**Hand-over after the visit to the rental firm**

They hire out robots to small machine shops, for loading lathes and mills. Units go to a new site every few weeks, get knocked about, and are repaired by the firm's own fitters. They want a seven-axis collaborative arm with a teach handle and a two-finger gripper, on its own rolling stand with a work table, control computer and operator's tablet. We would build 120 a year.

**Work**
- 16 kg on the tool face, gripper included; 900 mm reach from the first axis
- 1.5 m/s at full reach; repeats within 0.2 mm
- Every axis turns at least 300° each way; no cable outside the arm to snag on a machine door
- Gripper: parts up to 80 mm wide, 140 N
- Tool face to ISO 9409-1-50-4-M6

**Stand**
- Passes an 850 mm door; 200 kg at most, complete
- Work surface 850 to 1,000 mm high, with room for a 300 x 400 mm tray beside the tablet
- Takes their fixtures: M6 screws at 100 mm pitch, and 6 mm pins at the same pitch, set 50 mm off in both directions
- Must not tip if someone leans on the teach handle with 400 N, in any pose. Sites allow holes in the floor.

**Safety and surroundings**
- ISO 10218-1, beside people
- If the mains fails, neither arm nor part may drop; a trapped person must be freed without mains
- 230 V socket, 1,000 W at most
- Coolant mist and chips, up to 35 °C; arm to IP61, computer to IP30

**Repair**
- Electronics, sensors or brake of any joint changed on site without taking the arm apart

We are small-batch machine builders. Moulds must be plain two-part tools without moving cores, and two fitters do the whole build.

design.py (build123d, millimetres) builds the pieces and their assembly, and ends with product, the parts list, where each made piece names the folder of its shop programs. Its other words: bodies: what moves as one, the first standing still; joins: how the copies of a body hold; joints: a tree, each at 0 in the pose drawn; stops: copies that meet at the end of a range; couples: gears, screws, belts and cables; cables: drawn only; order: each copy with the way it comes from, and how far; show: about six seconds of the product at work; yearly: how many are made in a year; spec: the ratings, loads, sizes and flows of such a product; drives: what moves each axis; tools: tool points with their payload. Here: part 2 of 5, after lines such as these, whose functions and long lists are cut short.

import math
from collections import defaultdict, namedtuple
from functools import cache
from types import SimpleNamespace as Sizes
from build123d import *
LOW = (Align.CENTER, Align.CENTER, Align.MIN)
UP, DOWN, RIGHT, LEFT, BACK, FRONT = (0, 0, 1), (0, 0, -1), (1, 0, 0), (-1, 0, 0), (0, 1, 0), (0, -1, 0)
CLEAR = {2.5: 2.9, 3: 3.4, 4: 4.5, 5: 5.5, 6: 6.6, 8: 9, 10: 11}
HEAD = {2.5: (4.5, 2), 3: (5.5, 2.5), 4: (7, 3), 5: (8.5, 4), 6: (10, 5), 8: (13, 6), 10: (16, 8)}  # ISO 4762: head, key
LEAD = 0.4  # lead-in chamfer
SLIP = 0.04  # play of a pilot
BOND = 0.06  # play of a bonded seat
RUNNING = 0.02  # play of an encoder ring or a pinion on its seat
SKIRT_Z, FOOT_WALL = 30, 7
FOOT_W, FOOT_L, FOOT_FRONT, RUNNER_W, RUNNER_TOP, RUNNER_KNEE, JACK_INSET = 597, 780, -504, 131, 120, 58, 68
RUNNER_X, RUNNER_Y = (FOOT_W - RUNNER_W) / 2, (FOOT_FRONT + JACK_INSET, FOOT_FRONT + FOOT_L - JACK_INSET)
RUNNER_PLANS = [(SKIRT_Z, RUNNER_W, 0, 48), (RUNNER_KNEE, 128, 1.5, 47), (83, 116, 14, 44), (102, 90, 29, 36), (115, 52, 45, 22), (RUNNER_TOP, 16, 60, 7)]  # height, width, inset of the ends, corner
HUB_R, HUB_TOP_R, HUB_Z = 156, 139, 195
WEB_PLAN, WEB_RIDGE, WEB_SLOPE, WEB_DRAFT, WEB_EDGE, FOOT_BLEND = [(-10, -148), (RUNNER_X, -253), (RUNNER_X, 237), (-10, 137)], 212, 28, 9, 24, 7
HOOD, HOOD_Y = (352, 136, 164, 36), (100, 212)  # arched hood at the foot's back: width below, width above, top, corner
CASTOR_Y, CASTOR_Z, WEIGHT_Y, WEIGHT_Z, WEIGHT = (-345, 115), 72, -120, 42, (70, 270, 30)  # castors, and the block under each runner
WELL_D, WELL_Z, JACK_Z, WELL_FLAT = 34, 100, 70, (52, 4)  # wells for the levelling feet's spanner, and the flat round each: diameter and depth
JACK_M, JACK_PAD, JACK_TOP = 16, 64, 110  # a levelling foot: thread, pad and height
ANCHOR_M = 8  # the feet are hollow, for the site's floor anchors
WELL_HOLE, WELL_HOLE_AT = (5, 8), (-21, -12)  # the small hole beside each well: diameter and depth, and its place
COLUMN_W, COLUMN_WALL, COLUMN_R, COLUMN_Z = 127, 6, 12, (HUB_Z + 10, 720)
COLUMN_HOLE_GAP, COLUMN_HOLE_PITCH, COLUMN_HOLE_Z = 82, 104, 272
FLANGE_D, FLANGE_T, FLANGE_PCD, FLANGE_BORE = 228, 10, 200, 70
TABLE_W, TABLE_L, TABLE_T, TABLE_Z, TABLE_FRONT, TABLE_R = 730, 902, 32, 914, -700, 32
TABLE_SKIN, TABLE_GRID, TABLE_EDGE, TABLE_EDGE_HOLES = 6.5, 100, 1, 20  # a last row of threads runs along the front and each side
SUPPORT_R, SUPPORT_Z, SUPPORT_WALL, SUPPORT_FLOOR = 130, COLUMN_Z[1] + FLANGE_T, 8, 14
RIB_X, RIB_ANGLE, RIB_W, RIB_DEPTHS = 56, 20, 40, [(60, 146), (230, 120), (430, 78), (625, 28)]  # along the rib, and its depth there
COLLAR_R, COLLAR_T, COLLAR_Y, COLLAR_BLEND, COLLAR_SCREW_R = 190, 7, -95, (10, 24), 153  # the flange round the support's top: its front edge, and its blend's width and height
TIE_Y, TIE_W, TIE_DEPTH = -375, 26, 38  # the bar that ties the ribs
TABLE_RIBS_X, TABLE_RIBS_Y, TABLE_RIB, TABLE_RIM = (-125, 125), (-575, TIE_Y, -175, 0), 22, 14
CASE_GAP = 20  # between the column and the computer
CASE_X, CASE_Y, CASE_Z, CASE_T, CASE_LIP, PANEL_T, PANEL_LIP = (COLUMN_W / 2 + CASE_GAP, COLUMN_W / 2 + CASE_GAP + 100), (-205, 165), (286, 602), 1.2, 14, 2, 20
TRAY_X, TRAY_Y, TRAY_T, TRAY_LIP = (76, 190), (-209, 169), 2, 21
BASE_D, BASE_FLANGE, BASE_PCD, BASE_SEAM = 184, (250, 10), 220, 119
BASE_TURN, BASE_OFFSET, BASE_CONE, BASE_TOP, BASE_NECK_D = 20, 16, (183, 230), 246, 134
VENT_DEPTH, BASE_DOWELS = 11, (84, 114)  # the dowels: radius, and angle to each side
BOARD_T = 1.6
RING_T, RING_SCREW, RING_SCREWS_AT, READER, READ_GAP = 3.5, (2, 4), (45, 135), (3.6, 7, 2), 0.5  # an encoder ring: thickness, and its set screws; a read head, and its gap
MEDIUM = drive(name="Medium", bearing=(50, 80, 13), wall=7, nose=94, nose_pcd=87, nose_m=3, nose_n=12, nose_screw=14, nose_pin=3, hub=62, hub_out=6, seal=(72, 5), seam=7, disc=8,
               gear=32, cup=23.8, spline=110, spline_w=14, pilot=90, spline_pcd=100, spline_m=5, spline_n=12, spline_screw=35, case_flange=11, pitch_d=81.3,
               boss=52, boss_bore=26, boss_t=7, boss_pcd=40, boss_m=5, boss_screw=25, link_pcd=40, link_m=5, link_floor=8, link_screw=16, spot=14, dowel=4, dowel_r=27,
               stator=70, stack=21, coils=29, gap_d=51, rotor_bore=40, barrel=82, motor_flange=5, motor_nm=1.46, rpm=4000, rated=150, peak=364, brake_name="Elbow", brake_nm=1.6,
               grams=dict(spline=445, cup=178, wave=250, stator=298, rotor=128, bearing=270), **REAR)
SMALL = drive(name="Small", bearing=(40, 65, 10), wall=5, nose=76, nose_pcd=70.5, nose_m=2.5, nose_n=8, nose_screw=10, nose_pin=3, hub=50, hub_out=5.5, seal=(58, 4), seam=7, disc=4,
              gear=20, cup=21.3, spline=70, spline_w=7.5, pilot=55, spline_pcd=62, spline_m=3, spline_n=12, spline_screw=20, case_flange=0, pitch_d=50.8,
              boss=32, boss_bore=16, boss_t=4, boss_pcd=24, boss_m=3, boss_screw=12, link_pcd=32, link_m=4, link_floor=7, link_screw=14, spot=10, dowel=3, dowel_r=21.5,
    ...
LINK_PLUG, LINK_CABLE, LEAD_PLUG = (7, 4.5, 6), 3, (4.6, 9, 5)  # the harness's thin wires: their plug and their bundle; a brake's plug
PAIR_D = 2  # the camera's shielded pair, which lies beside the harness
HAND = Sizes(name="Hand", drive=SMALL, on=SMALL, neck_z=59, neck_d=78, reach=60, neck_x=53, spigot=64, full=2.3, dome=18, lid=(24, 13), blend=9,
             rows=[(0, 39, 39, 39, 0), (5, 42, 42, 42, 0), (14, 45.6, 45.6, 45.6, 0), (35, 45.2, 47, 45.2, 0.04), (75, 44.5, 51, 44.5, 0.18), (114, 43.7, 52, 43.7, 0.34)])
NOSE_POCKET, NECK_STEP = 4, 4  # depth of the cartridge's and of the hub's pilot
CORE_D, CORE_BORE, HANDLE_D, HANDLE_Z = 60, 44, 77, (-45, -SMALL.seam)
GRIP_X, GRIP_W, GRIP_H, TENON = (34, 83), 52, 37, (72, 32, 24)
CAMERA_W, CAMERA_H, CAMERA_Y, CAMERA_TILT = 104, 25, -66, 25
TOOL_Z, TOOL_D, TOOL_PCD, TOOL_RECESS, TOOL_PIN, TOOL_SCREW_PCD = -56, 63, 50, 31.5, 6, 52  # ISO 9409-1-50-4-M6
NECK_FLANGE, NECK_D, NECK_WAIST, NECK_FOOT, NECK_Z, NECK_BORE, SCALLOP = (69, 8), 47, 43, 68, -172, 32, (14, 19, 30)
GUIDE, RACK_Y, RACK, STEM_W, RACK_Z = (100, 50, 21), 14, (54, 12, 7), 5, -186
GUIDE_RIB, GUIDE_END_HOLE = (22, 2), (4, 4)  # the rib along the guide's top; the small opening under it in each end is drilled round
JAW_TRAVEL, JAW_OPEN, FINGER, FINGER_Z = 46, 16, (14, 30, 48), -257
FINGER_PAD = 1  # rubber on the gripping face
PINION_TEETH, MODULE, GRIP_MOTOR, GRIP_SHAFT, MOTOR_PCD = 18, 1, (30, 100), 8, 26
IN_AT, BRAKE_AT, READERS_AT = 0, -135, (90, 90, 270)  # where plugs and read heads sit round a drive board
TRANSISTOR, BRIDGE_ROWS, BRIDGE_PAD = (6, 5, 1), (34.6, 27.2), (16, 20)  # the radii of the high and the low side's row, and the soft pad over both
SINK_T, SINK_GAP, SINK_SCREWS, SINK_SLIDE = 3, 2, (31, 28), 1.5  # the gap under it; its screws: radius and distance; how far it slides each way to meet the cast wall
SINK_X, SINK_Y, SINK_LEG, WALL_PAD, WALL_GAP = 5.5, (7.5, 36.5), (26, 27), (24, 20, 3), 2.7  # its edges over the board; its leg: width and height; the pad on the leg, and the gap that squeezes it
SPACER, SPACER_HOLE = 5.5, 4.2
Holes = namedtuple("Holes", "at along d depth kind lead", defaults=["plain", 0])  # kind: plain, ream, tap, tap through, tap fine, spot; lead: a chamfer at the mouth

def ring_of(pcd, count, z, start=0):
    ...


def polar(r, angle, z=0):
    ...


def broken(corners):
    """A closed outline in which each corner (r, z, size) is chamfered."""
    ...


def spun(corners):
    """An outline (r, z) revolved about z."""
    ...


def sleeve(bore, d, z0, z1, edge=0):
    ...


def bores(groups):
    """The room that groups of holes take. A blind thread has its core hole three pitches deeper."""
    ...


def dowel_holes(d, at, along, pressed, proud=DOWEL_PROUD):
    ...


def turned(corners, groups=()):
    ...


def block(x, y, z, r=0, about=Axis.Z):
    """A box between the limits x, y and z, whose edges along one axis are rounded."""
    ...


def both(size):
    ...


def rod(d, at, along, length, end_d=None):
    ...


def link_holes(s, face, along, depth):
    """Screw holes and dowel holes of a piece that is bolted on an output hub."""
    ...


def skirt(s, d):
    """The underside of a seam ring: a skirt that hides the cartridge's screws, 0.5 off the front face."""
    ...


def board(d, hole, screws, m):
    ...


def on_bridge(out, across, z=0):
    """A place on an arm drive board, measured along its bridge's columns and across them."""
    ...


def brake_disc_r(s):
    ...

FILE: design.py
def brake_hub_r(s):
    return s.ball[0] / 2 + 2


def brake_disc(s):
    """It floats on the shaft's flats between the brake's friction faces."""
    hub, disc = brake_hub_r(s), brake_disc_r(s)
    with BuildPart() as rotor_disc:
        add(spun([(0, 0.5), (hub, 0.5), (hub, 1), (disc, 1), (disc, 3), (hub, 3), (hub, 8), (0, 8)]))
        with BuildSketch():
            Circle(s.ball[0] / 2)
            Rectangle(2 * s.flats, s.flats, mode=Mode.INTERSECT)
        extrude(amount=8, mode=Mode.SUBTRACT)
    return rotor_disc.part


def ring_screws(d):
    """The places (at, outward) of an encoder ring's set screws, at the given diameter."""
    return [(polar(d / 2, angle, RING_T / 2), polar(1, angle)) for angle in RING_SCREWS_AT]


def encoder_ring(bore, d):
    """It lies on a shoulder and is held by two set screws, so it comes off for the brake."""
    return turned(sleeve(bore, d, 0, RING_T), [Holes([at], outward, RING_SCREW[0], (d - bore) / 2 + 1) for at, outward in ring_screws(bore - 1)])


def ring_sizes(s):
    return {"motor": (s.ring_bore, s.ring_d[0]), "output": (s.tube[0] + RUNNING, s.ring_d[1])}


def motor_ring(s):
    return encoder_ring(*ring_sizes(s)["motor"])


def output_ring(s):
    return encoder_ring(*ring_sizes(s)["output"])


def reader_radii(s):
    """One head reads the motor's ring. Two read the output's ring from opposite sides, one for each of the board's controllers; their mean is free of its run-out and of the hub's tilt under load."""
    output = (s.ring_d[1] + s.tube[0]) / 4 + 0.7
    return (s.ring_d[0] + s.ring_d[1]) / 4, output, output


def make_encoder_reader():
    with BuildPart() as reader:
        Box(*READER, align=LOW)
    return reader.part


def make_motor_encoder_reader():
    """It stands on a riser, and so reaches past the output's ring."""
    with BuildPart() as reader:
        Box(*READER[:2], READER[2] + READ_GAP + RING_T, align=LOW)
    return reader.part


def transistor_places(z):
    return [Pos(*on_bridge(out, MEDIUM.phase_pitch * k, z)) * Rot(0, 0, MEDIUM.motor_at) for k in (-1, 0, 1) for out in BRIDGE_ROWS]


def make_bridge_transistor():
    with BuildPart() as package:
        Box(*TRANSISTOR, align=LOW)
    return package.part


def make_bridge_pad():
    """As it sits, pressed down round the transistors and on to the board's copper."""
    with BuildPart() as pad:
        with Locations(Pos(*on_bridge(SINK_SCREWS[0], 0)) * Rot(0, 0, MEDIUM.motor_at)):
            Box(*BRIDGE_PAD, SINK_GAP, align=LOW)
        with Locations(*transistor_places(0)):
            Box(*TRANSISTOR, align=LOW, mode=Mode.SUBTRACT)
    return pad.part


def make_wall_pad():
    with BuildPart() as pad:
        Box(WALL_PAD[2], *WALL_PAD[:2], align=(Align.MIN, Align.CENTER, Align.MAX))
    return pad.part


def make_board_spacer():
    shank = SPACER_HOLE / 2 + 0.02
    return turned([(1.5, 0.1 - BOARD_T), (shank, 0.1 - BOARD_T, 0.2), (shank, 0), (SPACER / 2, 0), (SPACER / 2, SINK_GAP), (1.5, SINK_GAP)])


def plug(sizes):
    """A keyed, latched plug in its socket, standing on the board."""
    with BuildPart() as mated:
        Box(*sizes, align=LOW)
        with Locations((0, sizes[1] / 2, sizes[2] / 3)):
            Box(sizes[0] / 3, 1.6, sizes[2] / 2, align=LOW)
    return mated.part


def plug_places(s, angle):
    """Where a harness's power plug and its link plug stand side by side, as (out, across), flush on the side that the wires come from.
    Each is slim enough to pass the cable tube end first, so a harness is made and tested with its plugs on."""
    flush = (s.plug[0] - LINK_PLUG[0]) / 2 * (1 if angle == IN_AT else -1)
    return (s.plug_r, s.plug[1] / 2 + 0.1), (s.plug_r + flush, -LINK_PLUG[1] / 2 - 0.1)


def motor_plug(s):
    """It lies under the board's rim with its mouth outward. The stator's wires pass the motor housing with their contacts on, and are then clipped into it."""
    with BuildPart() as mated:
        Box(*s.motor_plug, align=LOW)
        chamfer(mated.edges().filter_by(Axis.Z).group_by(Axis.X)[-1], 1.5)
    return mated.part


def make_link_plug():
    return plug(LINK_PLUG)


def make_lead_plug():
    return plug(LEAD_PLUG)


# Standard fasteners


def screw(m, length, kind="cap"):
    d, key = HEAD[m]
    head = {"cap": [(d / 2, 0), (d / 2, m, m / 10), (0, m)], "button": [(0.875 * m, 0), (0.875 * m, 0.1 * m), (0.7 * m, 0.38 * m), (0.4 * m, 0.55 * m), (0, 0.55 * m)], "sunk": [(1.12 * m, 0), (0, 0)]}[kind]
    neck = (m / 2, -0.62 * m if kind == "sunk" else 0)
    with BuildPart() as bolt:
        add(spun([(0, -length), (m / 2, -length, m / 16), neck, *head]))
        with BuildSketch(Plane.XY.offset(head[-1][1])):
            RegularPolygon((key if kind == "cap" else 0.62 * m) / 2, 6, major_radius=False)
        extrude(amount=-(0.5 if kind == "cap" else 0.35) * m, mode=Mode.SUBTRACT)
    return bolt.part


def set_screw(m, length):
    with BuildPart() as grub:
        add(spun([(0, -length), (m / 2, -length, m / 8), (m / 2, 0), (0, 0)]))
        with BuildSketch():
            RegularPolygon(0.225 * m, 6, major_radius=False)
        extrude(amount=-0.6 * m, mode=Mode.SUBTRACT)
    return grub.part


def standoff(m, length, stud):
    with BuildPart() as post:
        with BuildSketch():
            RegularPolygon({2.5: 5, 3: 5.5}[m] / 2, 6, major_radius=False, rotation=30)
        extrude(amount=length)
        add(rod(m, (0, 0, 0), DOWN, stud))
        add(rod(m, (0, 0, length), DOWN, min(length - 1, 8.5)), mode=Mode.SUBTRACT)
    return post.part


def nut(m, flats, height):
    with BuildPart() as hexagon:
        with BuildSketch():
            RegularPolygon(flats / 2, 6, major_radius=False)
            Circle(m / 2, mode=Mode.SUBTRACT)
        extrude(amount=height)
    return hexagon.part


def dowel(d, length):
    return turned([(0, 0), (d / 2, 0, 0.3), (d / 2, length, 0.3), (0, length)])


def spring_pin(d, length):
    """As it sits, closed to its hole's size."""
    with BuildPart() as pin:
        add(spun([(0.3 * d, 0), (d / 2, 0, 0.3), (d / 2, length, 0.3), (0.3 * d, length)]))
        add(block(both(0.12 * d), (-d, 0), (0, length)), mode=Mode.SUBTRACT)
    return pin.part


# Split rubber bushes, by hole and length: their bores. All but the widest and the narrowest grip their cable, and those in the arm have a slot for the camera's pair
ARM_BUSHES = {(22, 14): 6, (22, 12): 6, (22, 8): 6, (16, 14): 4.5, (16, 10): 4.5, (16, 9): 4.5, (16, 7): 4.5, (12, 7): LINK_CABLE}
BUSHES, BUSH_SQUEEZE = {(25, 6): 22, (24, 6): 20, (16, 8): 5, (8, 8): 5, **ARM_BUSHES}, 0.4
RISER_WAY, TABLET_WAY = 25, 16  # holes for the leads up the column, and for the tablet's alone: its plug passes both


def cable_bush(d, length):
    r, bore, collar = (d + BUSH_SQUEEZE) / 2, BUSHES[d, length] / 2, d / 2 + min(2, d / 8)
    with BuildPart() as grommet:
        add(spun([(bore, -length, 0.6), (r, -length, 0.6), (r, 0), (collar, 0), (collar, 1.2), (bore, 1.2, 0.6)]))
        if (d, length) in ARM_BUSHES:
            add(block(both(PAIR_D + 0.1), (-bore - PAIR_D, 0), (-length, 1.2), PAIR_D / 2), mode=Mode.SUBTRACT)
    return grommet.part


def make_base_socket():
    return turned([(0, -9), (8, -9), (8, 0), (11, 0), (11, 5, 0.6), (9, 5), (9, 12), (11.5, 12, 0.6), (11.5, 26, 3), (6, 26), (6, 20), (0, 20)])


def make_arm_coupling():
    """Where the arm's lead meets the computer's; it stands in the bush in the table."""
    r = BUSHES[24, 6] / 2 + 0.2
    return turned([(0, -34), (6, -34), (r - 1, -26), (r - 1, -12), (r, -12, 0.6), (r, 8, 0.6), (r - 1, 8), (r - 1, 12), (7, 16), (0, 16)])


def make_vent_plug():
    return turned([(0, -VENT_DEPTH), (8, -VENT_DEPTH, 0.5), (8, -1.2), (6.5, -1.2), (6.5, -5), (0, -5)])


# Handle and gripper; z runs up to the last joint's front face


def core_outline():
    s, bottom = SMALL, HANDLE_Z[0]
    pilot, seat = (s.hub + SLIP) / 2, s.hub_out + s.link_floor
    up = [(CORE_WAY / 2, s.hub_out, 1), (pilot, s.hub_out), (pilot, s.hub_out - NECK_STEP, LEAD), *skirt(s, HAND.neck_d), (HAND.neck_d / 2, s.seam, 0.3), (CORE_D / 2, s.seam), (CORE_D / 2, -bottom, LEAD), (CORE_BORE / 2, -bottom, LEAD), (CORE_BORE / 2, seat), (CORE_WAY / 2, seat, 1)]
    return [(r, -z, *edge) for r, z, *edge in up]


HANDLE_MID = sum(HANDLE_Z) / 2
LEAD_WAYS, LEAD_WAYS_Z = (0, 180, 270), HANDLE_MID - 4  # to the grips and the camera
CORE_WAY, LEAD_SLOT = 12, (4, 12.5)  # for the harness; and width and length of the slots up which the handle's leads slide as it goes on
HANDLE_SCREWS, FLANGE_DOWEL, TOOL_SOCKET = (65, 115), polar(TOOL_SCREW_PCD / 2, 157.5, HANDLE_Z[0]), 8


def core_holes():
    wall = (CORE_D - CORE_BORE) / 2 + 1
    return [*link_holes(SMALL, -SMALL.hub_out, DOWN, SMALL.link_floor), Holes(ring_of(TOOL_SCREW_PCD, 4, HANDLE_Z[0], 22.5), UP, 4, 9.5, "tap"), dowel_holes(4, [FLANGE_DOWEL], UP, True),
            *(Holes([polar(CORE_D / 2, a, HANDLE_MID)], polar(-1, a), 4, wall, "tap through") for a in HANDLE_SCREWS), *(Holes([polar(CORE_D / 2, a, LEAD_WAYS_Z)], polar(-1, a), 8, wall) for a in LEAD_WAYS)]


def make_handle_core():
    with BuildPart() as core:
        add(turned(core_outline(), core_holes()))
        with BuildSketch(Plane.XY.offset(HANDLE_Z[0])):
            with Locations(*[Rot(0, 0, a) * Pos((CORE_D + CORE_BORE) / 4, 0) for a in LEAD_WAYS]):
                Rectangle(CORE_D - CORE_BORE, LEAD_SLOT[0])
        extrude(amount=LEAD_SLOT[1], mode=Mode.SUBTRACT)
    return core.part


def tool_flange_outline(bore=TOOL_SOCKET):
    top, spigot = HANDLE_Z[0], (CORE_BORE - SLIP) / 2
    return [(bore / 2, TOOL_Z + 6), (TOOL_RECESS / 2, TOOL_Z + 6), (TOOL_RECESS / 2, TOOL_Z, LEAD), (TOOL_D / 2, TOOL_Z, LEAD), (TOOL_D / 2, top, LEAD), (spigot, top), (spigot, top + 2, LEAD), (bore / 2, top + 2)]


HANDLE_POSTS, HANDLE_BOARD_Z = ring_of(24, 2, 0, 90), HANDLE_Z[0] + 8


def tool_flange_holes():
    t, screws = HANDLE_Z[0] - TOOL_Z, ring_of(TOOL_SCREW_PCD, 4, TOOL_Z, 22.5)
    return [Holes(ring_of(TOOL_PCD, 4, TOOL_Z), UP, 6, t, "tap through"), Holes([polar(TOOL_PCD / 2, 45, TOOL_Z)], UP, 6, TOOL_PIN + 1.5, "ream"), Holes(screws, UP, CLEAR[4], t), Holes(screws, UP, 7.5, 4.5, "spot"),
            Holes([(x, y, TOOL_Z + 6) for x, y, _ in HANDLE_POSTS], UP, 2.5, t - 4, "tap through"), Holes([(0, 0, TOOL_Z + 6)], UP, TOOL_SOCKET, t - 4, "tap fine"), dowel_holes(4, [FLANGE_DOWEL], DOWN, False)]


TOOL_PLUG, TOOL_CONTACTS = (22, 4, 1.5), 8  # diameter, depth in the gripper's neck, and how far its pins stand out when they are pressed


def make_tool_socket():
    """Its face has a ring for each pole, so the gripper's pins meet them blind as it is bolted on."""
    with BuildPart() as socket:
        add(spun([(0, -7), (TOOL_SOCKET / 2, -7, 0.4), (TOOL_SOCKET / 2, 0), (0, 0)]))
        with BuildSketch():
            RegularPolygon(TOOL_PLUG[0] / 2, 6, major_radius=False)
        extrude(amount=3 - TOOL_PLUG[2])
    return socket.part


def make_tool_plug():
    d, depth, proud = TOOL_PLUG
    with BuildPart() as block_of_pins:
        add(spun([(0, -depth), ((d + SLIP) / 2, -depth, LEAD), ((d + SLIP) / 2, 0), (0, 0)]))
        with Locations(*[polar(1.3 * k, 180 * k) for k in range(TOOL_CONTACTS)]):
            Cylinder(0.45, proud, align=LOW)
    return block_of_pins.part


# The plugs on the handle's board: place, turn, poles, and whether it is underneath
HANDLE_PLUGS = {"right grip": ((14, 0), 0, 6, False), "left grip": ((-14, 0), 180, 6, False), "camera": ((0, -17.2), 270, 4, False), "pair": ((7.5, -13.4), 270, 2, False), "gripper": ((0, -5.8), 270, 8, True)}
HANDLE_LINK = (0, 6.5)  # the harness's link plug
PLUG_PITCH, PLUG_W, PLUG_H = 1.5, 3.2, 4


def signal_plug(poles):
    with BuildPart() as mated:
        Box(PLUG_W, PLUG_PITCH * poles + 0.6, PLUG_H, align=LOW)
    return mated.part


def make_handle_board():
    return board(CORE_BORE - 3, 7, HANDLE_POSTS, 2.5)


CAMERA_FACE = Location(Plane((0, CAMERA_Y + 5, HANDLE_Z[0] + CAMERA_H / 2 - 7), x_dir=RIGHT, z_dir=(0, -math.cos(math.radians(CAMERA_TILT)), -math.sin(math.radians(CAMERA_TILT)))))
WINDOW, GRIP_SCREW_X, BUTTON_X = (CAMERA_W - 10, 13, 2), 60, 58
WINDOW_SCREWS, WINDOW_HOLE = [(x, 0, 0) for x in both(WINDOW[0] - WINDOW[1])], 2.6


def make_handle():
    with BuildPart(mode=Mode.PRIVATE) as visor:
        add(block(both(CAMERA_W), (CAMERA_Y - 3, -GRIP_W / 2 - 3), (HANDLE_Z[0] - 4, HANDLE_Z[0] - 4 + CAMERA_H), 8, None))
        split(bisect_by=Plane(CAMERA_FACE), keep=Keep.BOTTOM)
    with BuildPart() as handle:
        add(spun([(0, HANDLE_Z[0]), (HANDLE_D / 2, HANDLE_Z[0], 1), (HANDLE_D / 2, HANDLE_Z[1], 1), (0, HANDLE_Z[1])]))
        add(block((-TENON[0], TENON[0]), both(TENON[1]), (HANDLE_MID - TENON[2] / 2, HANDLE_MID + TENON[2] / 2), 4, Axis.X))
        add(visor.part)
        add(rod(CORE_D + 0.6, (0, 0, 0), DOWN, 60), mode=Mode.SUBTRACT)
        add(rod(TOOL_D + 1, (0, 0, HANDLE_Z[0]), DOWN, 5), mode=Mode.SUBTRACT)
        with BuildSketch(Plane(CAMERA_FACE)):
            SlotOverall(WINDOW[0] + 0.6, WINDOW[1] + 0.6)
        extrude(amount=-WINDOW[2], mode=Mode.SUBTRACT)
        add(CAMERA_FACE * block(both(60.6), both(9.6), (-14, 0)), mode=Mode.SUBTRACT)  # camera pocket
        add([CAMERA_FACE * rod(1.8, at, DOWN, 8) for at in WINDOW_SCREWS], mode=Mode.SUBTRACT)
        add(rod(8, (-TENON[0], 0, LEAD_WAYS_Z), RIGHT, 2 * TENON[0]), mode=Mode.SUBTRACT)  # ways for the leads
        add(rod(6, (0, 0, LEAD_WAYS_Z), FRONT, 52), mode=Mode.SUBTRACT)
        add([rod(8, (side * BUTTON_X, -TENON[1], HANDLE_MID), BACK, 2 * TENON[1]) for side in (1, -1)], mode=Mode.SUBTRACT)
        add([block((side * BUTTON_X, side * TENON[0]), both(TENON[1]), (HANDLE_MID - LEAD_SLOT[0] / 2, HANDLE_MID + LEAD_SLOT[0] / 2)) for side in (1, -1)], mode=Mode.SUBTRACT)  # slots, along which the buttons' leads slide in
        for a in HANDLE_SCREWS:
            add(rod(CLEAR[4], polar(CORE_D / 2 - 1, a, HANDLE_MID), polar(1, a), 12), mode=Mode.SUBTRACT)
            add(rod(8, polar(CORE_D / 2 + 4, a, HANDLE_MID), polar(1, a), 12), mode=Mode.SUBTRACT)
        add([rod(2.3, (side * GRIP_SCREW_X, side * 9, HANDLE_MID - TENON[2] / 2), UP, 12) for side in (1, -1)], mode=Mode.SUBTRACT)
    return handle.part


def make_grip():
    with BuildPart() as grip:
        add(block((GRIP_X[0] - 15, GRIP_X[1]), both(GRIP_W), (HANDLE_MID - GRIP_H / 2, HANDLE_MID + GRIP_H / 2), 9, None))
        add(rod(HANDLE_D + 0.6, (0, 0, 0), DOWN, 60), mode=Mode.SUBTRACT)
        add(block((0, TENON[0] + 0.3), both(TENON[1] + 0.6), (HANDLE_MID - TENON[2] / 2, HANDLE_MID + TENON[2] / 2 + 0.6), 4, Axis.X), mode=Mode.SUBTRACT)
        add(rod(10.3, (BUTTON_X, -GRIP_W, HANDLE_MID), BACK, 2 * GRIP_W), mode=Mode.SUBTRACT)
        add(rod(10.3, (TENON[0], 0, HANDLE_MID), RIGHT, GRIP_X[1] - TENON[0]), mode=Mode.SUBTRACT)
        add(rod(3.4, (GRIP_SCREW_X, 9, HANDLE_MID), DOWN, 30), mode=Mode.SUBTRACT)
        add(rod(6.5, (GRIP_SCREW_X, 9, HANDLE_MID - TENON[2] / 2 - 3), DOWN, 30), mode=Mode.SUBTRACT)
    return grip.part


def grip_button(length, width):
    with BuildPart() as button:
        with BuildSketch():
            SlotOverall(length, width)
        extrude(amount=2.5)
        fillet(button.edges().group_by(Axis.Z)[-1], 1.5)
        add(rod(10, (0, 0, 0), DOWN, 7))
    return button.part


def make_teach_button():
    return grip_button(26, 16)


def make_end_button():
    return grip_button(18, 14)


def make_camera_window():
    with BuildPart() as window:
        with BuildSketch():
            SlotOverall(*WINDOW[:2])
            with Locations(*WINDOW_SCREWS):
                Circle(WINDOW_HOLE / 2, mode=Mode.SUBTRACT)
        extrude(amount=WINDOW[2])
    return window.part


def make_camera():
    with BuildPart() as camera:
        Box(60, 9, 7, align=LOW)
        with Locations((-22, 0, 7), (0, 0, 7), (22, 0, 7)):
            Cylinder(3.5, 4, align=LOW)
    return camera.part


NECK_TOP, NECK_FLARE_Z, NECK_FLAT, NECK_SCREW_X = TOOL_Z - NECK_FLANGE[1], NECK_Z + 44, 22.5, 21
GUIDE_Z = NECK_Z - GUIDE[2]

def neck_outline():
    """The neck's half section; the flare is the arc between the waist and the foot."""
    boss, seat, floor = (TOOL_RECESS - SLIP) / 2, TOOL_PLUG[0] / 2, TOOL_Z + 3 - TOOL_PLUG[1]
    return [(5, floor), (seat, floor), (seat, TOOL_Z + 3, LEAD), (boss, TOOL_Z + 3, LEAD), (boss, TOOL_Z), (NECK_FLANGE[0] / 2, TOOL_Z, 1), (NECK_FLANGE[0] / 2, NECK_TOP, 1), (NECK_D / 2, NECK_TOP), (NECK_WAIST / 2, NECK_FLARE_Z), (NECK_FOOT / 2, NECK_Z + 2),
            (NECK_FOOT / 2, NECK_Z), (NECK_BORE / 2, NECK_Z, LEAD), (NECK_BORE / 2, NECK_Z + GRIP_MOTOR[1] + 8), (5, NECK_Z + GRIP_MOTOR[1] + 8)]


NECK_FLARE_R = 78
LAMP_ANGLE, LAMP_Z, LAMP_D = 225, NECK_TOP - 4, 3  # the status lamp between two of the screws, with a small hole under it


def neck_holes_list():
    return [Holes(ring_of(TOOL_PCD, 4, TOOL_Z), DOWN, CLEAR[6], NECK_FLANGE[1]), dowel_holes(6, [polar(TOOL_PCD / 2, 45, TOOL_Z)], DOWN, True, TOOL_PIN), Holes(ring_of(2 * NECK_SCREW_X, 2, NECK_Z), UP, 4, 10.5, "tap"),
            Holes([polar(NECK_D / 2, LAMP_ANGLE, LAMP_Z)], polar(-1, LAMP_ANGLE), LAMP_D, (NECK_D - NECK_BORE) / 2 + 1), Holes([polar(NECK_D / 2, LAMP_ANGLE, LAMP_Z - 10)], polar(-1, LAMP_ANGLE), 2.5, 4)]


def make_status_lamp():
    return turned([(0, -7), ((LAMP_D - BOND) / 2, -7), ((LAMP_D - BOND) / 2, 0), (2.2, 0), (2.2, 1, 0.6), (0, 1)])


def make_gripper_neck():
    points = broken(neck_outline())
    waist = points.index((NECK_WAIST / 2, NECK_FLARE_Z))
    with BuildPart() as neck:
        with BuildSketch(Plane.XZ):
            with BuildLine():
                Polyline(*points[waist + 1 :], *points[: waist + 1])
                RadiusArc(points[waist], points[waist + 1], -NECK_FLARE_R)
            make_face()
        revolve(axis=Axis.Z)
        add([block(both(100), (side * NECK_FLAT, side * 50), (NECK_Z, NECK_FLARE_Z)) for side in (1, -1)], mode=Mode.SUBTRACT)
        for angle in range(0, 360, 90):  # room for the flange screws' heads
            with BuildSketch(Plane(polar(SCALLOP[1], angle, NECK_TOP - SCALLOP[2] / 2), x_dir=polar(1, angle + 90), z_dir=polar(1, angle))) as notch:
                Rectangle(SCALLOP[0], SCALLOP[2])
                fillet(notch.vertices().group_by(Axis.Y)[0], SCALLOP[0] / 2 - 0.5)
                fillet(notch.vertices().group_by(Axis.Y)[-1], 2.5)
            extrude(amount=20, mode=Mode.SUBTRACT)
        add(bores(neck_holes_list()), mode=Mode.SUBTRACT)
    return neck.part


PINION_R, PINION_WELL, STOP_X, STOP_Z, SLOT_PLAY = PINION_TEETH * MODULE / 2, 21, JAW_TRAVEL + 1.5, (RACK_Z + GUIDE_Z) / 2, 0.1


def guide_holes():
    motor, neck = ring_of(MOTOR_PCD, 2, GUIDE_Z), ring_of(2 * NECK_SCREW_X, 2, GUIDE_Z)
    sides = [g for side in (1, -1) for g in (Holes([(x, -side * GUIDE[1] / 2, NECK_Z - 4) for x in range(-40, 41, 20)], (0, side, 0), 3, 3), Holes([(side * STOP_X, -side * GUIDE[1] / 2, STOP_Z)], (0, side, 0), 3, 21))]
    ends = [Holes([(side * GUIDE[0] / 2, 0, NECK_Z - 2)], (-side, 0, 0), *GUIDE_END_HOLE) for side in (1, -1)]
    return [Holes(motor, UP, CLEAR[2.5], GUIDE[2]), Holes(motor, UP, 5, 5, "spot"), Holes(neck, UP, CLEAR[4], GUIDE[2]), Holes(neck, UP, 7.5, 5, "spot"), *sides, *ends]


def make_jaw_guide():
    with BuildPart() as guide:
        add(block(both(GUIDE[0]), both(GUIDE[1]), (GUIDE_Z, NECK_Z), 2))
        with BuildSketch(Plane.XY.offset(NECK_Z)):
            Rectangle(GUIDE[0], GUIDE_RIB[0])
            Circle(NECK_FOOT / 2 + SLOT_PLAY, mode=Mode.SUBTRACT)
        extrude(amount=GUIDE_RIB[1])
        for y in (RACK_Y, -RACK_Y):
            add(block(both(120), (y - RACK[1] / 2 - SLOT_PLAY, y + RACK[1] / 2 + SLOT_PLAY), (RACK_Z - SLOT_PLAY / 2, RACK_Z + RACK[2] + SLOT_PLAY / 2)), mode=Mode.SUBTRACT)
            add(block(both(120), (y - STEM_W / 2 - SLOT_PLAY, y + STEM_W / 2 + SLOT_PLAY), (GUIDE_Z, RACK_Z)), mode=Mode.SUBTRACT)
        add(rod(PINION_WELL, (0, 0, NECK_Z), DOWN, NECK_Z - RACK_Z + 1), mode=Mode.SUBTRACT)
        add(bores(guide_holes()), mode=Mode.SUBTRACT)
    return guide.part


# A jaw's pieces are drawn shut, for the jaw that opens toward +x
RACK_X, TONGUE_X, JAW_SCREWS, BAR_Z, LEG_X, LEG_W, BACKLASH = (6 - RACK[0], 6), (-18, 0), (-13.5, -4.5), (GUIDE_Z - 6.3, GUIDE_Z - 0.3), (8, FINGER[0]), 12, 0.08
FINGER_SCREWS_Z, FINGER_SEAT = (FINGER_Z + 18, FINGER_Z + 36), 5.5
RACK_GAPS = [x for x in ((k + 0.5) * math.pi * MODULE - JAW_OPEN for k in range(-20, 20)) if RACK_X[0] - 1 < x < RACK_X[1] + 1]


def rack_holes():
    return [Holes([(x, -RACK_Y, RACK_Z) for x in JAW_SCREWS], UP, 3, RACK[2], "tap through")]


def make_rack():
    half = lambda y: math.pi * MODULE / 4 + BACKLASH / 2 + y * math.tan(math.radians(20))
    with BuildPart() as rack:
        add(block(RACK_X, (-RACK_Y - RACK[1] / 2, -RACK_Y + RACK[1] / 2), (RACK_Z, RACK_Z + RACK[2])))
        with BuildSketch(Plane.XY.offset(RACK_Z)):
            with Locations(*[(x, -PINION_R) for x in RACK_GAPS]):
                Polygon(*[(side * half(y), y) for side, y in ((1, -1.25 * MODULE), (1, 1.1 * MODULE), (-1, 1.1 * MODULE), (-1, -1.25 * MODULE))], align=None)
        extrude(amount=RACK[2], mode=Mode.SUBTRACT)
        add(bores(rack_holes()), mode=Mode.SUBTRACT)
    return rack.part


PINION_HUB, CROSS_PIN, CROSS_PIN_Z = 13, 2.5, RACK_Z + RACK[2] + 2.5


def pinion_outline():
    top = RACK_Z + RACK[2]
    return [(GRIP_SHAFT / 2, RACK_Z), (PINION_R + MODULE, RACK_Z), (PINION_R + MODULE, top), (PINION_HUB / 2, top), (PINION_HUB / 2, top + 5, 0.3), (GRIP_SHAFT / 2, top + 5, 0.3)]


def pinion_holes():
    return [Holes([(PINION_HUB / 2, 0, CROSS_PIN_Z)], LEFT, CROSS_PIN, PINION_HUB + 0.5)]


def make_pinion():
    base, root, tip = PINION_R * math.cos(math.radians(20)), PINION_R - 1.25 * MODULE, PINION_R + 1.3 * MODULE
    involute = lambda r: math.tan(math.acos(base / r)) - math.acos(base / r)
    flank = lambda r, side: polar(r, side * math.degrees((math.pi * MODULE / 2 + BACKLASH) / (2 * PINION_R) + involute(max(r, base)) - involute(PINION_R)))[:2]
    with BuildSketch(mode=Mode.PRIVATE) as gap:
        with BuildLine():
            for side in (1, -1):
                Line(flank(root, side), flank(base, side))
                Spline(*[flank(base + (tip - base) * k / 4, side) for k in range(5)])
            Line(flank(root, 1), flank(root, -1))
            Line(flank(tip, 1), flank(tip, -1))
        make_face()
    with BuildPart() as pinion:
        add(turned(pinion_outline(), pinion_holes()))
        with BuildSketch(Plane.XY.offset(RACK_Z)):
            with PolarLocations(0, PINION_TEETH, 180 / PINION_TEETH):
                add(gap.sketch)
        extrude(amount=RACK[2], mode=Mode.SUBTRACT)
    return pinion.part


def make_gripper_motor():
    return turned([(GRIP_SHAFT / 2, -1.5), ((PINION_WELL - SLIP) / 2, -1.5), ((PINION_WELL - SLIP) / 2, 0), (GRIP_MOTOR[0] / 2, 0, 0.3), (GRIP_MOTOR[0] / 2, GRIP_MOTOR[1], 1), (0, GRIP_MOTOR[1]), (0, 8), (GRIP_SHAFT / 2, 8)],
                  [Holes(ring_of(MOTOR_PCD, 2, 0), UP, 2.5, 5.5)])


def make_gripper_motor_shaft():
    with BuildPart() as shaft:
        add(rod(GRIP_SHAFT - RUNNING, (0, 0, 7.9), DOWN, 21.5))
        add(rod(CROSS_PIN, (GRIP_SHAFT, 0, CROSS_PIN_Z - NECK_Z), LEFT, 2 * GRIP_SHAFT), mode=Mode.SUBTRACT)
    return shaft.part


def carrier_holes():
    return [Holes([(x, -RACK_Y, RACK_Z) for x in JAW_SCREWS], DOWN, CLEAR[3], RACK_Z - BAR_Z[0]), Holes([(LEG_X[1], 0, z) for z in FINGER_SCREWS_Z], LEFT, 4, LEG_X[1] - LEG_X[0], "tap through")]


def carrier_leg():
    """The leg seen along x, as corners (y, z, radius)."""
    out, w, foot = -RACK_Y - 5, LEG_W / 2, FINGER_Z + 10
    return [(out, BAR_Z[1], 0), (out, BAR_Z[0] - 5, 0), (-w, BAR_Z[0] - 5, 3), (-w, foot, 3), (w, foot, 3), (w, BAR_Z[1], 0)]


def make_jaw_carrier():
    with BuildPart() as carrier:
        with BuildSketch(Plane.YZ.offset(LEG_X[0])) as leg:
            Polygon(*[c[:2] for c in carrier_leg()], align=None)
            fillet([leg.vertices().sort_by_distance((y, z, 0))[0] for y, z, r in carrier_leg() if r], 3)
        extrude(amount=LEG_X[1] - LEG_X[0])
        add(block((TONGUE_X[0], LEG_X[1]), (-RACK_Y - 5, -RACK_Y + 5), BAR_Z))
        add(block(TONGUE_X, (-RACK_Y - STEM_W / 2, -RACK_Y + STEM_W / 2), (BAR_Z[1], RACK_Z)))
        add(bores(carrier_holes()), mode=Mode.SUBTRACT)
    return carrier.part


def finger_holes():
    at = [(FINGER_PAD, 0, z) for z in FINGER_SCREWS_Z]
    return [Holes(at, RIGHT, CLEAR[4], LEG_X[0] - FINGER_PAD), Holes(at, RIGHT, 7.5, FINGER_SEAT - FINGER_PAD, "spot")]


def make_finger():
    with BuildPart() as finger:
        add(block((FINGER_PAD, FINGER[0]), both(FINGER[1]), (FINGER_Z, FINGER_Z + FINGER[2]), 4, Axis.X))
        add(block((LEG_X[0], FINGER[0] + 1), both(LEG_W + 0.2), (FINGER_Z + 9.5, FINGER_Z + FINGER[2] + 10), 3, Axis.X), mode=Mode.SUBTRACT)
        add(bores(finger_holes()), mode=Mode.SUBTRACT)
    return finger.part


def make_finger_pad():
    """At a friction of 0.9 two of them hold 250 N with the gripper's 140."""
    with BuildPart() as pad:
        add(block((0, FINGER_PAD), both(FINGER[1] - 2), (FINGER_Z + 1, FINGER_Z + FINGER[2] - 1), 3, Axis.X))
    return pad.part


# Stand


def foot_body(wall=0.0):
    """The foot's outside, or the room under it: two runners, the hub, a web to each side, and the hood."""
    low, shrink = SKIRT_Z - bool(wall), 1 - 2 * wall / RUNNER_W
    with BuildPart(mode=Mode.PRIVATE) as runner:
        for plans in (RUNNER_PLANS[:2], RUNNER_PLANS[1:]):
            for z, width, inset, corner in plans:
                with BuildSketch(Plane.XY.offset(low if z == SKIRT_Z else RUNNER_KNEE + (z - RUNNER_KNEE) * shrink)):
                    with Locations((0, FOOT_FRONT + FOOT_L / 2)):
                        RectangleRounded(width * shrink, FOOT_L - 2 * inset - 2.2 * wall, corner * shrink)
            loft()
    with BuildPart(mode=Mode.PRIVATE) as web:
        with BuildSketch():
            Polygon(*[(x, y - math.copysign(1.1 * wall, y)) for x, y in WEB_PLAN], align=None)
        extrude(amount=WEB_RIDGE, taper=WEB_DRAFT)
        split(bisect_by=Plane((0, 0, WEB_RIDGE - 1.15 * wall), z_dir=(math.sin(math.radians(WEB_SLOPE)), 0, math.cos(math.radians(WEB_SLOPE)))), keep=Keep.BOTTOM)
        fillet(web.faces().sort_by(Axis.Z)[-1].edges().sort_by(Axis.Y)[::3], WEB_EDGE - wall)
        split(bisect_by=Plane.XY.offset(HUB_Z - 14 - 1.6 * wall), keep=Keep.BOTTOM)
        split(bisect_by=Plane.XY.offset(low))
    with BuildPart(mode=Mode.PRIVATE) as hub:
        with BuildSketch(Plane.XZ) as section:
            roof = HUB_Z - 2.4 * wall
            Polygon((0, low), (HUB_R - wall, low), (HUB_R - 5 - wall, 130), (HUB_TOP_R - wall, roof), (0, roof), align=None)
            fillet(section.vertices().sort_by(Axis.X)[-2], 200)
            fillet(section.vertices().group_by(Axis.Y)[-1].sort_by(Axis.X)[-1], 8)
        revolve(axis=Axis.Z)
    with BuildPart(mode=Mode.PRIVATE) as hood:
        with BuildSketch(Plane.XZ.offset(-HOOD_Y[0])) as arch:
            below, above, top = HOOD[0] / 2 - 1.4 * wall, HOOD[1] / 2 - wall / 2, HOOD[2] - wall
            Polygon((-below, low), (below, low), (above, top), (-above, top), align=None)
            fillet(arch.vertices().group_by(Axis.Y)[-1], HOOD[3] - wall)
        extrude(amount=HOOD_Y[0] - HOOD_Y[1] - wall)
        if not wall:
            split(bisect_by=Plane((0, HOOD_Y[1], low), z_dir=(0, 30, 1)), keep=Keep.BOTTOM)
    with BuildPart(mode=Mode.PRIVATE) as body:
        add(hub.part)
        for piece in (web.part, web.part.mirror(Plane.YZ), Pos(RUNNER_X, 0) * runner.part, Pos(-RUNNER_X, 0) * runner.part):
            add(piece)
            if not wall:
                fillet([edge for edge in body.edges(Select.NEW) if edge.center().Z > low + 1], FOOT_BLEND)
        add(hood.part)
    return body.part


def on_runners(ys, z):
    return [(x, y, z) for x in (RUNNER_X, -RUNNER_X) for y in ys]


WEIGHT_SCREWS = (WEIGHT_Y - 100, WEIGHT_Y + 100)
FOOT_BOSSES = [(on_runners(RUNNER_Y, JACK_Z), 46), (on_runners(CASTOR_Y, CASTOR_Z), 34), (on_runners(WEIGHT_SCREWS, WEIGHT_Z), 28)]


def foot_room():
    with BuildPart(mode=Mode.PRIVATE) as under:
        add(foot_body(FOOT_WALL))
        add([rod(d, at, UP, RUNNER_TOP - at[2], d + 6) for places, d in FOOT_BOSSES for at in places], mode=Mode.SUBTRACT)
    return under.part


def foot_holes():
    return [Holes(on_runners(RUNNER_Y, RUNNER_TOP), DOWN, WELL_D, RUNNER_TOP - WELL_Z, "spot"), Holes(on_runners(RUNNER_Y, JACK_Z), UP, JACK_M, WELL_Z - JACK_Z, "tap through"), Holes(ring_of(FLANGE_PCD, 8, HUB_Z, 22.5), DOWN, 8, 2.4 * FOOT_WALL + 0.2, "tap through"),
            Holes(on_runners(CASTOR_Y, CASTOR_Z), UP, 12, 22, "tap"), Holes(on_runners(WEIGHT_SCREWS, WEIGHT_Z), UP, 10, 18.5, "tap"), Holes([(0, 0, HUB_Z)], DOWN, 25, 2.4 * FOOT_WALL + 0.2),
            Holes([(x + WELL_HOLE_AT[0], y + WELL_HOLE_AT[1], z) for x, y, z in on_runners(RUNNER_Y, RUNNER_TOP)], DOWN, *WELL_HOLE, "spot"), Holes(on_runners(RUNNER_Y, RUNNER_TOP), DOWN, *WELL_FLAT, "spot")]


def make_foot():
    with BuildPart() as foot:
        add(foot_body())
        add(foot_room(), mode=Mode.SUBTRACT)
        for group in foot_holes():
            add(bores([group]), mode=Mode.SUBTRACT)
    return foot.part


def weight_holes():
    at = [(0, y - WEIGHT_Y, -WEIGHT[2]) for y in WEIGHT_SCREWS]
    return [Holes(at, UP, CLEAR[10], WEIGHT[2]), Holes(at, UP, 18, 11, "spot")]


def make_runner_weight():
    with BuildPart() as weight:
        add(block(both(WEIGHT[0]), both(WEIGHT[1]), (-WEIGHT[2], 0)))
        add(bores(weight_holes()), mode=Mode.SUBTRACT)
    return weight.part


def make_levelling_foot():
    """The floor is drilled through it; the anchor's nut bears on its top, in the well."""
    bore, stud, pad = CLEAR[ANCHOR_M] / 2, JACK_M / 2, JACK_PAD / 2
    with BuildPart() as jack:
        add(spun([(bore, 0), (pad, 0, 1), (pad, 6), (stud + 4, 13), (stud, 13), (stud, JACK_TOP, 0.8), (bore, JACK_TOP)]))
        with BuildSketch(Plane.XY.offset(JACK_TOP)):
            RegularPolygon(5, 6, major_radius=False)
        extrude(amount=-8, mode=Mode.SUBTRACT)
    return jack.part


def make_lock_nut():
    return nut(JACK_M, 24, 8)


CASTOR_TRAIL, CASTOR_DROP, WHEEL = 18, CASTOR_Z - 27, (50, 22)


def make_castor_fork():
    with BuildPart() as fork:
        add(spun([(0, -12), (21, -12), (21, -4, 1), (12, -4), (12, 0), (6, 0), (6, 18, 0.8), (0, 18)]))
        with BuildSketch(Plane.YZ):
            Polygon((-15, -12), (CASTOR_TRAIL - 9, -CASTOR_DROP - 7), (CASTOR_TRAIL + 8, -CASTOR_DROP - 7), (15, -12), align=None)
        extrude(amount=WHEEL[1] / 2 + 3, both=True)
        add(block(both(WHEEL[1] + 1), both(80), (-80, -14)), mode=Mode.SUBTRACT)
        add(rod(8, (-WHEEL[1] / 2 - 4, CASTOR_TRAIL, -CASTOR_DROP), RIGHT, WHEEL[1] + 8))
    return fork.part


def make_castor_wheel():
    return turned([(4.05, -WHEEL[1] / 2), (WHEEL[0] / 2, -WHEEL[1] / 2, 3), (WHEEL[0] / 2, WHEEL[1] / 2, 3), (4.05, WHEEL[1] / 2)])


COLUMN_CABLE_Z, COLUMN_EARTH = 470, (COLUMN_HOLE_GAP / 2, COLUMN_W / 2, COLUMN_HOLE_Z + COLUMN_HOLE_PITCH)  # in the column's back


def column_holes():
    rows = [COLUMN_HOLE_Z + k * COLUMN_HOLE_PITCH for k in range(5)]
    sides = [*rows, rows[-1] - COLUMN_HOLE_PITCH / 2]
    faces = [Holes([(Rot(0, 0, a) * Pos(COLUMN_W / 2, y, z)).position for y in both(COLUMN_HOLE_GAP) for z in (rows if a % 180 else sides)], polar(-1, a), 6, COLUMN_WALL, "tap through") for a in range(0, 360, 90)]
    return [*faces, Holes([(0, COLUMN_W / 2, COLUMN_CABLE_Z)], FRONT, RISER_WAY, COLUMN_WALL)]


def make_column():
    with BuildPart() as column:
        with BuildSketch(Plane.XY.offset(COLUMN_Z[0])):
            RectangleRounded(COLUMN_W, COLUMN_W, COLUMN_R)
            RectangleRounded(COLUMN_W - 2 * COLUMN_WALL, COLUMN_W - 2 * COLUMN_WALL, COLUMN_R - COLUMN_WALL, mode=Mode.SUBTRACT)
        extrude(amount=COLUMN_Z[1] - COLUMN_Z[0])
        add(bores(column_holes()), mode=Mode.SUBTRACT)
    return column.part


def make_column_flange():
    with BuildPart() as flange:
        Cylinder(FLANGE_D / 2, FLANGE_T, align=LOW)
        Hole(FLANGE_BORE / 2)
        with Locations(*ring_of(FLANGE_PCD, 8, FLANGE_T, 22.5)):
            CounterSinkHole(CLEAR[8] / 2, 9, counter_sink_angle=90)
    return flange.part


SUPPORT_TOP = TABLE_Z - TABLE_T
ARM_SCREWS = ring_of(BASE_PCD, 6, 0, 30 + BASE_TURN)
TIE_X = RIB_X - TIE_Y * math.tan(math.radians(RIB_ANGLE))
TABLE_SCREWS = [(side * (RIB_X - y * math.tan(math.radians(RIB_ANGLE))), y, 0) for side in (1, -1) for y in TABLE_RIBS_Y[:2]]
COLLAR_SCREWS = [polar(COLLAR_SCREW_R, angle, SUPPORT_TOP - COLLAR_T) for angle in (0, 90, 180)]


SUPPORT_DISH, SUPPORT_FIXTURE = (82, 3, 20), ring_of(140, 6, 0)  # the floor's raised middle: radius, underside and top; and the holes in it by which the casting is screwed down for milling
SUPPORT_DRAFT = math.tan(math.radians(2))
SUPPORT_FOOT_R = SUPPORT_R - SUPPORT_DRAFT * (SUPPORT_TOP - SUPPORT_Z) / 2


def support_body(stock=0.0):
    """A drum with a flange, two tapering ribs and a bar between them; stock is what its top and its floor lose in machining."""
    top, draft, r = SUPPORT_TOP + stock, SUPPORT_DRAFT, SUPPORT_FOOT_R

    def rib_section(depth, width=RIB_W):
        keel = width / 2 - draft * (depth - width / 2)
        with BuildSketch(mode=Mode.PRIVATE) as section:
            with BuildLine():
                Polyline((-keel, keel - depth), (-width / 2 - draft * stock, stock), (width / 2 + draft * stock, stock), (keel, keel - depth))
                ThreePointArc((keel, keel - depth), (0, 1 - depth), (-keel, keel - depth))
            make_face()
        return section.sketch

    with BuildPart(mode=Mode.PRIVATE) as rib:
        loft([Plane.XZ.offset(along) * rib_section(depth) for along, depth in RIB_DEPTHS])
        tip = rib_section(RIB_DEPTHS[-1][1]).split(Plane.YZ)
        add(Pos(0, -RIB_DEPTHS[-1][0]) * Rot(0, 0, 180) * revolve(Plane.XZ * tip, Axis.Z, 180, mode=Mode.PRIVATE))
    with BuildPart(mode=Mode.PRIVATE) as collar:
        below, (wide, high) = SUPPORT_TOP - COLLAR_T, COLLAR_BLEND
        add(spun([(0, below - high), (SUPPORT_R - 3, below - high), (SUPPORT_R + wide, below), (COLLAR_R - draft * COLLAR_T, below, 1.5), (COLLAR_R + draft * stock, top), (0, top)]))
        split(bisect_by=Plane((0, COLLAR_Y, SUPPORT_TOP), z_dir=(0, 1, draft)))
    with BuildPart(mode=Mode.PRIVATE) as body:
        dish, under, _ = SUPPORT_DISH
        add(spun([(0, SUPPORT_Z + under), (dish, SUPPORT_Z + under), (dish + under + stock, SUPPORT_Z - stock), (r - 4 - stock, SUPPORT_Z - stock), (r, SUPPORT_Z + 4), (SUPPORT_R + draft * stock, top), (0, top)]))
        add([Pos(side * RIB_X, 0, SUPPORT_TOP) * Rot(0, 0, side * RIB_ANGLE) * rib.part for side in (1, -1)])
        fillet([edge for edge in body.edges(Select.NEW) if edge.center().Z < top - 1], 3)
        extrude(Pos(0, TIE_Y, SUPPORT_TOP) * (Plane.YZ * rib_section(TIE_DEPTH, TIE_W)), TIE_X, both=True)
        fillet([edge for edge in body.edges(Select.NEW) if edge.center().Z < top - 1], 6)
        add(collar.part)
    return body.part


def support_room():
    """The drum's hollow, with bosses for the arm's screws."""
    with BuildPart(mode=Mode.PRIVATE) as boss:
        with BuildSketch(Plane.XY.offset(SUPPORT_TOP + 5)):
            SlotCenterToCenter(24, 22)
        extrude(amount=-160, taper=-2.6)
    with BuildPart(mode=Mode.PRIVATE) as inside:
        dish, _, top = SUPPORT_DISH
        add(spun([(0, SUPPORT_Z + top), (dish, SUPPORT_Z + top), (dish + top - SUPPORT_FLOOR, SUPPORT_Z + SUPPORT_FLOOR), (SUPPORT_FOOT_R - SUPPORT_WALL, SUPPORT_Z + SUPPORT_FLOOR, 4), (SUPPORT_R - SUPPORT_WALL, SUPPORT_TOP + 4), (0, SUPPORT_TOP + 4)]))
        with PolarLocations(BASE_PCD / 2 + 12, 6, 30 + BASE_TURN):
            add(boss.part, mode=Mode.SUBTRACT)
    return inside.part


SUPPORT_CABLE_Z = SUPPORT_TOP - 14


def support_holes():
    under, floor = SUPPORT_Z + SUPPORT_DISH[1], SUPPORT_DISH[2] - SUPPORT_DISH[1]
    return [Holes([(x, y, under) for x, y, _ in SUPPORT_FIXTURE], UP, CLEAR[6], floor),
            Holes([(x, y, SUPPORT_TOP) for x, y, _ in ARM_SCREWS], DOWN, 10, 21, "tap"), Holes([(x, y, SUPPORT_TOP) for x, y, _ in TABLE_SCREWS], DOWN, 8, 15, "tap"),
            Holes(ring_of(FLANGE_PCD, 8, SUPPORT_Z, 22.5), UP, 8, 17, "tap"), Holes([(0, 0, under)], UP, RISER_WAY, floor), Holes([(0, -SUPPORT_R, SUPPORT_CABLE_Z)], BACK, TABLET_WAY, SUPPORT_WALL + 2),
            Holes(COLLAR_SCREWS, UP, CLEAR[8], COLLAR_T)]


def make_table_support():
    with BuildPart() as support:
        add(support_body())
        add(support_room(), mode=Mode.SUBTRACT)
        add(bores(support_holes()), mode=Mode.SUBTRACT)
    return support.part


TABLE_CABLE, POCKET_R = (-146, -335), 12


def table_pockets():
    """Pockets in the underside, as limits in x and y; the table stays solid under the arm."""
    rim = TABLE_RIM - TABLE_RIB / 2
    xs, ys = [rim - TABLE_W / 2, *TABLE_RIBS_X, TABLE_W / 2 - rim], [TABLE_FRONT + rim, *TABLE_RIBS_Y, TABLE_FRONT + TABLE_L - rim]
    cells = [((x0 + TABLE_RIB / 2, x1 - TABLE_RIB / 2), (y0 + TABLE_RIB / 2, y1 - TABLE_RIB / 2)) for x0, x1 in zip(xs, xs[1:]) for y0, y1 in zip(ys, ys[1:])]
    return [(x, y) for x, y in cells if not (x[0] < 0 < x[1] and y[1] > -SUPPORT_R)]


def table_holes():
    def grid(x0, y0, across, along):
        places = [(x0 + i * TABLE_GRID, y0 + j * TABLE_GRID, TABLE_Z) for j in range(along) for i in range(across)]
        return [p for p in places if any(x[0] < p[0] < x[1] and y[0] < p[1] < y[1] for x, y in table_pockets())]

    edge = [*grid(-250, TABLE_FRONT + TABLE_EDGE_HOLES, 6, 1), *(p for x in both(TABLE_W - 2 * TABLE_EDGE_HOLES) for p in grid(x, TABLE_FRONT + 100, 1, 8))]
    on_top = lambda places: [(x, y, TABLE_Z) for x, y, *_ in places]
    return [Holes(grid(-300, TABLE_FRONT + 50, 7, 9) + edge, DOWN, 6, TABLE_SKIN, "tap through"), Holes(grid(-250, TABLE_FRONT + 100, 6, 8), DOWN, 6, TABLE_SKIN, "ream"), Holes(on_top(ARM_SCREWS), DOWN, CLEAR[10], TABLE_T),
            Holes(on_top(TABLE_SCREWS), DOWN, CLEAR[8], TABLE_T), Holes(on_top(TABLE_SCREWS), DOWN, 14, 10, "spot"), Holes(on_top([TABLE_CABLE]), DOWN, TABLET_WAY, TABLE_SKIN), Holes([(0, 0, TABLE_Z)], DOWN, 24, TABLE_T),
            Holes(on_top(strap_screws()), DOWN, 6, TABLE_SKIN, "tap through"), Holes([(x, y, SUPPORT_TOP) for x, y, _ in COLLAR_SCREWS], UP, 8, 15, "tap")]


def make_table():
    with BuildPart() as table:
        add(block(both(TABLE_W), (TABLE_FRONT, TABLE_FRONT + TABLE_L), (SUPPORT_TOP, TABLE_Z), TABLE_R))
        chamfer(table.edges().group_by(Axis.Z)[-1], TABLE_EDGE)
        add([block(x, y, (SUPPORT_TOP, TABLE_Z - TABLE_SKIN), POCKET_R) for x, y in table_pockets()], mode=Mode.SUBTRACT)
        for group in table_holes():
            add(bores([group]), mode=Mode.SUBTRACT)
    return table.part


# Computer and its tray. Bends have an inner radius of one thickness.


def flange(corner, outward, along, width, rise, t, up=UP, angle=90):
    """A bend and its flat, from the edge of a sheet that ends at corner (on its outer face). The flat is rise - 2 t long."""
    centre, radial, on = Vector(0, 2 * t), Vector(polar(1, angle - 90)), Vector(polar(rise - 2 * t, angle))
    with BuildPart(mode=Mode.PRIVATE) as bent:
        with BuildSketch(Plane(corner, x_dir=outward, z_dir=Vector(outward).cross(Vector(up)))):
            with BuildLine():
                for r in (t, 2 * t):
                    CenterArc(centre, r, -90, angle)
                Polyline(centre + 2 * t * radial, centre + 2 * t * radial + on, centre + t * radial + on, centre + t * radial)
                Line((0, t), (0, 0))
            make_face()
        extrude(amount=width, dir=along)
    return bent.part


TRAY_Z, TRAY_EAR = CASE_Z[0] - TRAY_T, (110, 212)  # the ear that is screwed to the column: width, height
TRAY_SCREWS = [(y, COLUMN_HOLE_Z + k * COLUMN_HOLE_PITCH) for y in both(COLUMN_HOLE_GAP) for k in (1, 2)]
CASE_MID, PILOT, PANEL_SCREW = sum(CASE_X) / 2, 3.3, 12  # pilot hole for a tapping screw, and how far it lies behind an end panel's face
CASE_FEET = [(CASE_MID, y) for y in (CASE_Y[0] + 25, CASE_Y[1] - 25)]
FRONT_Y, REAR_Y = CASE_Y[0] + 1, CASE_Y[1]


def make_computer_tray():
    t, (x0, x1), (y0, y1), ear = TRAY_T, TRAY_X, TRAY_Y, COLUMN_W / 2 + 2 * TRAY_T
    with BuildPart() as tray:
        add(block((x0, x1 - 2 * t), (y0 + 2 * t, y1 - 2 * t), (TRAY_Z, TRAY_Z + t)))
        add(block((ear, x0), both(TRAY_EAR[0]), (TRAY_Z, TRAY_Z + t)))
        add(flange((x0, y0 + 2 * t, TRAY_Z), FRONT, RIGHT, x1 - x0 - 2 * t - 0.5, TRAY_LIP, t))
        add(flange((x0, y1 - 2 * t, TRAY_Z), BACK, RIGHT, x1 - x0 - 2 * t - 0.5, TRAY_LIP, t))
        add(flange((x1 - 2 * t, y0 + 2 * t + 0.5, TRAY_Z), RIGHT, BACK, y1 - y0 - 4 * t - 1, TRAY_LIP, t))
        add(flange((ear, -TRAY_EAR[0] / 2, TRAY_Z), LEFT, BACK, *TRAY_EAR, t))
        add([rod(CLEAR[6], (ear, y, z), LEFT, 10) for y, z in TRAY_SCREWS] + [rod(4.5, (x, y, TRAY_Z), UP, t) for x, y in CASE_FEET], mode=Mode.SUBTRACT)
    return tray.part


# What the case holds, on its left wall: limits in y and z, depth, and its two screws
UNITS = {"Drive supply": ((-165, 130), (289, 416), 41), "Processor": ((-133, -30), (419, 567), 38), "Backup battery": ((-181, -139), (425, 565), 45), "Logic supply": ((-25, 134), (420, 517), 30),
         "Brake converter": ((-27, 27), (522, 567), 22), "Safety relay": ((30, 129), (522, 567), 60), "Shunt regulator": ((-135, -50), (570, 598), 60)}
UNIT_SCREWS = {name: [(y[0] + 25, z[0] + 15), (y[1] - 25, z[1] - 15)] for name, (y, z, _) in UNITS.items()}
# The braking resistor stands in a trough on the case's floor, in the air from the grille, and clear of supply and lid
SHIELD_W, SHIELD_H, SHIELD_T = 44, 72, 1  # the trough: width, height and sheet
RESISTOR, RESISTOR_AT, RESISTOR_STUD_GAP, STUD_M = (30, 220, 60), (153, -38, CASE_Z[0] + CASE_T + SHIELD_T), 250, 4  # its body, its place, and the two studs that hold it
RESISTOR_FOOT, RESISTOR_LIFT, RESISTOR_SLOT, RESISTOR_GROOVES = (25, 1.5), 8, 7, (7, 7, 3, 1.5)  # a foot: length and thickness; the air under the body; the grooves in a side: count, pitch, width and depth
RESISTOR_STUDS = [(RESISTOR_AT[0], RESISTOR_AT[1] + y) for y in both(RESISTOR_STUD_GAP)]
EARTH_STUD, PANEL_EARTH_Z = (137.5, 360), 385  # a stud in the case, and one in the rear panel under the inlet
BOND_STUD = (112, 390)  # a third looks out of the rear panel, for the earth leads of lid and stand
PANEL_SCREWS = [(y, z) for y in (FRONT_Y + PANEL_SCREW, REAR_Y - PANEL_SCREW) for z in (CASE_Z[0] + 30, CASE_Z[1] - 30)]
CASE_SCREWS = [*PANEL_SCREWS, *sum(UNIT_SCREWS.values(), []), EARTH_STUD]
CASE_POSTS = [(y, COLUMN_HOLE_Z + 3 * COLUMN_HOLE_PITCH) for y in both(COLUMN_HOLE_GAP)]  # the case's top hooks on two posts on the column
POST_NECK, POST_HEAD, POST_DROP = 6, 10, 9


def keyhole(y, z):
    """Corners (y, z, radius) of the opening for a post: the case is lifted until its wide part passes the head."""
    slot, wide, low = POST_NECK / 2 + 0.5, POST_HEAD / 2 + 0.5, z - POST_DROP
    return [(y - wide, low - wide, 4), (y + wide, low - wide, 4), (y + wide, low + wide, 0), (y + slot, low + wide, 0), (y + slot, z + slot + 0.5, 3), (y - slot, z + slot + 0.5, 3), (y - slot, low + wide, 0), (y - wide, low + wide, 0)]


def make_keyhole_post():
    with BuildPart() as post:
        with BuildSketch():
            RegularPolygon(6.5, 6, major_radius=False, rotation=30)
        extrude(amount=CASE_GAP)
        groove = CASE_GAP + CASE_T + 0.3
        add(spun([(0, -COLUMN_WALL), (POST_NECK / 2, -COLUMN_WALL, 0.4), (POST_NECK / 2, groove), (POST_HEAD / 2, groove), (POST_HEAD / 2, groove + 1.5, 0.5), (0, groove + 1.5)]))
    return post.part


def make_keyhole_cap():
    """It closes a keyhole from inside, and leaves room for the post's head on its way up."""
    wide = POST_HEAD / 2 + 0.7
    low = -POST_DROP - wide
    with BuildPart() as cap:
        add(block((0, 5), both(2 * wide + 4.6), (low - 1.8, wide + 1.8), 2, Axis.X))
        add(block((0, 3.5), both(2 * wide), (low, wide)), mode=Mode.SUBTRACT)
    return cap.part
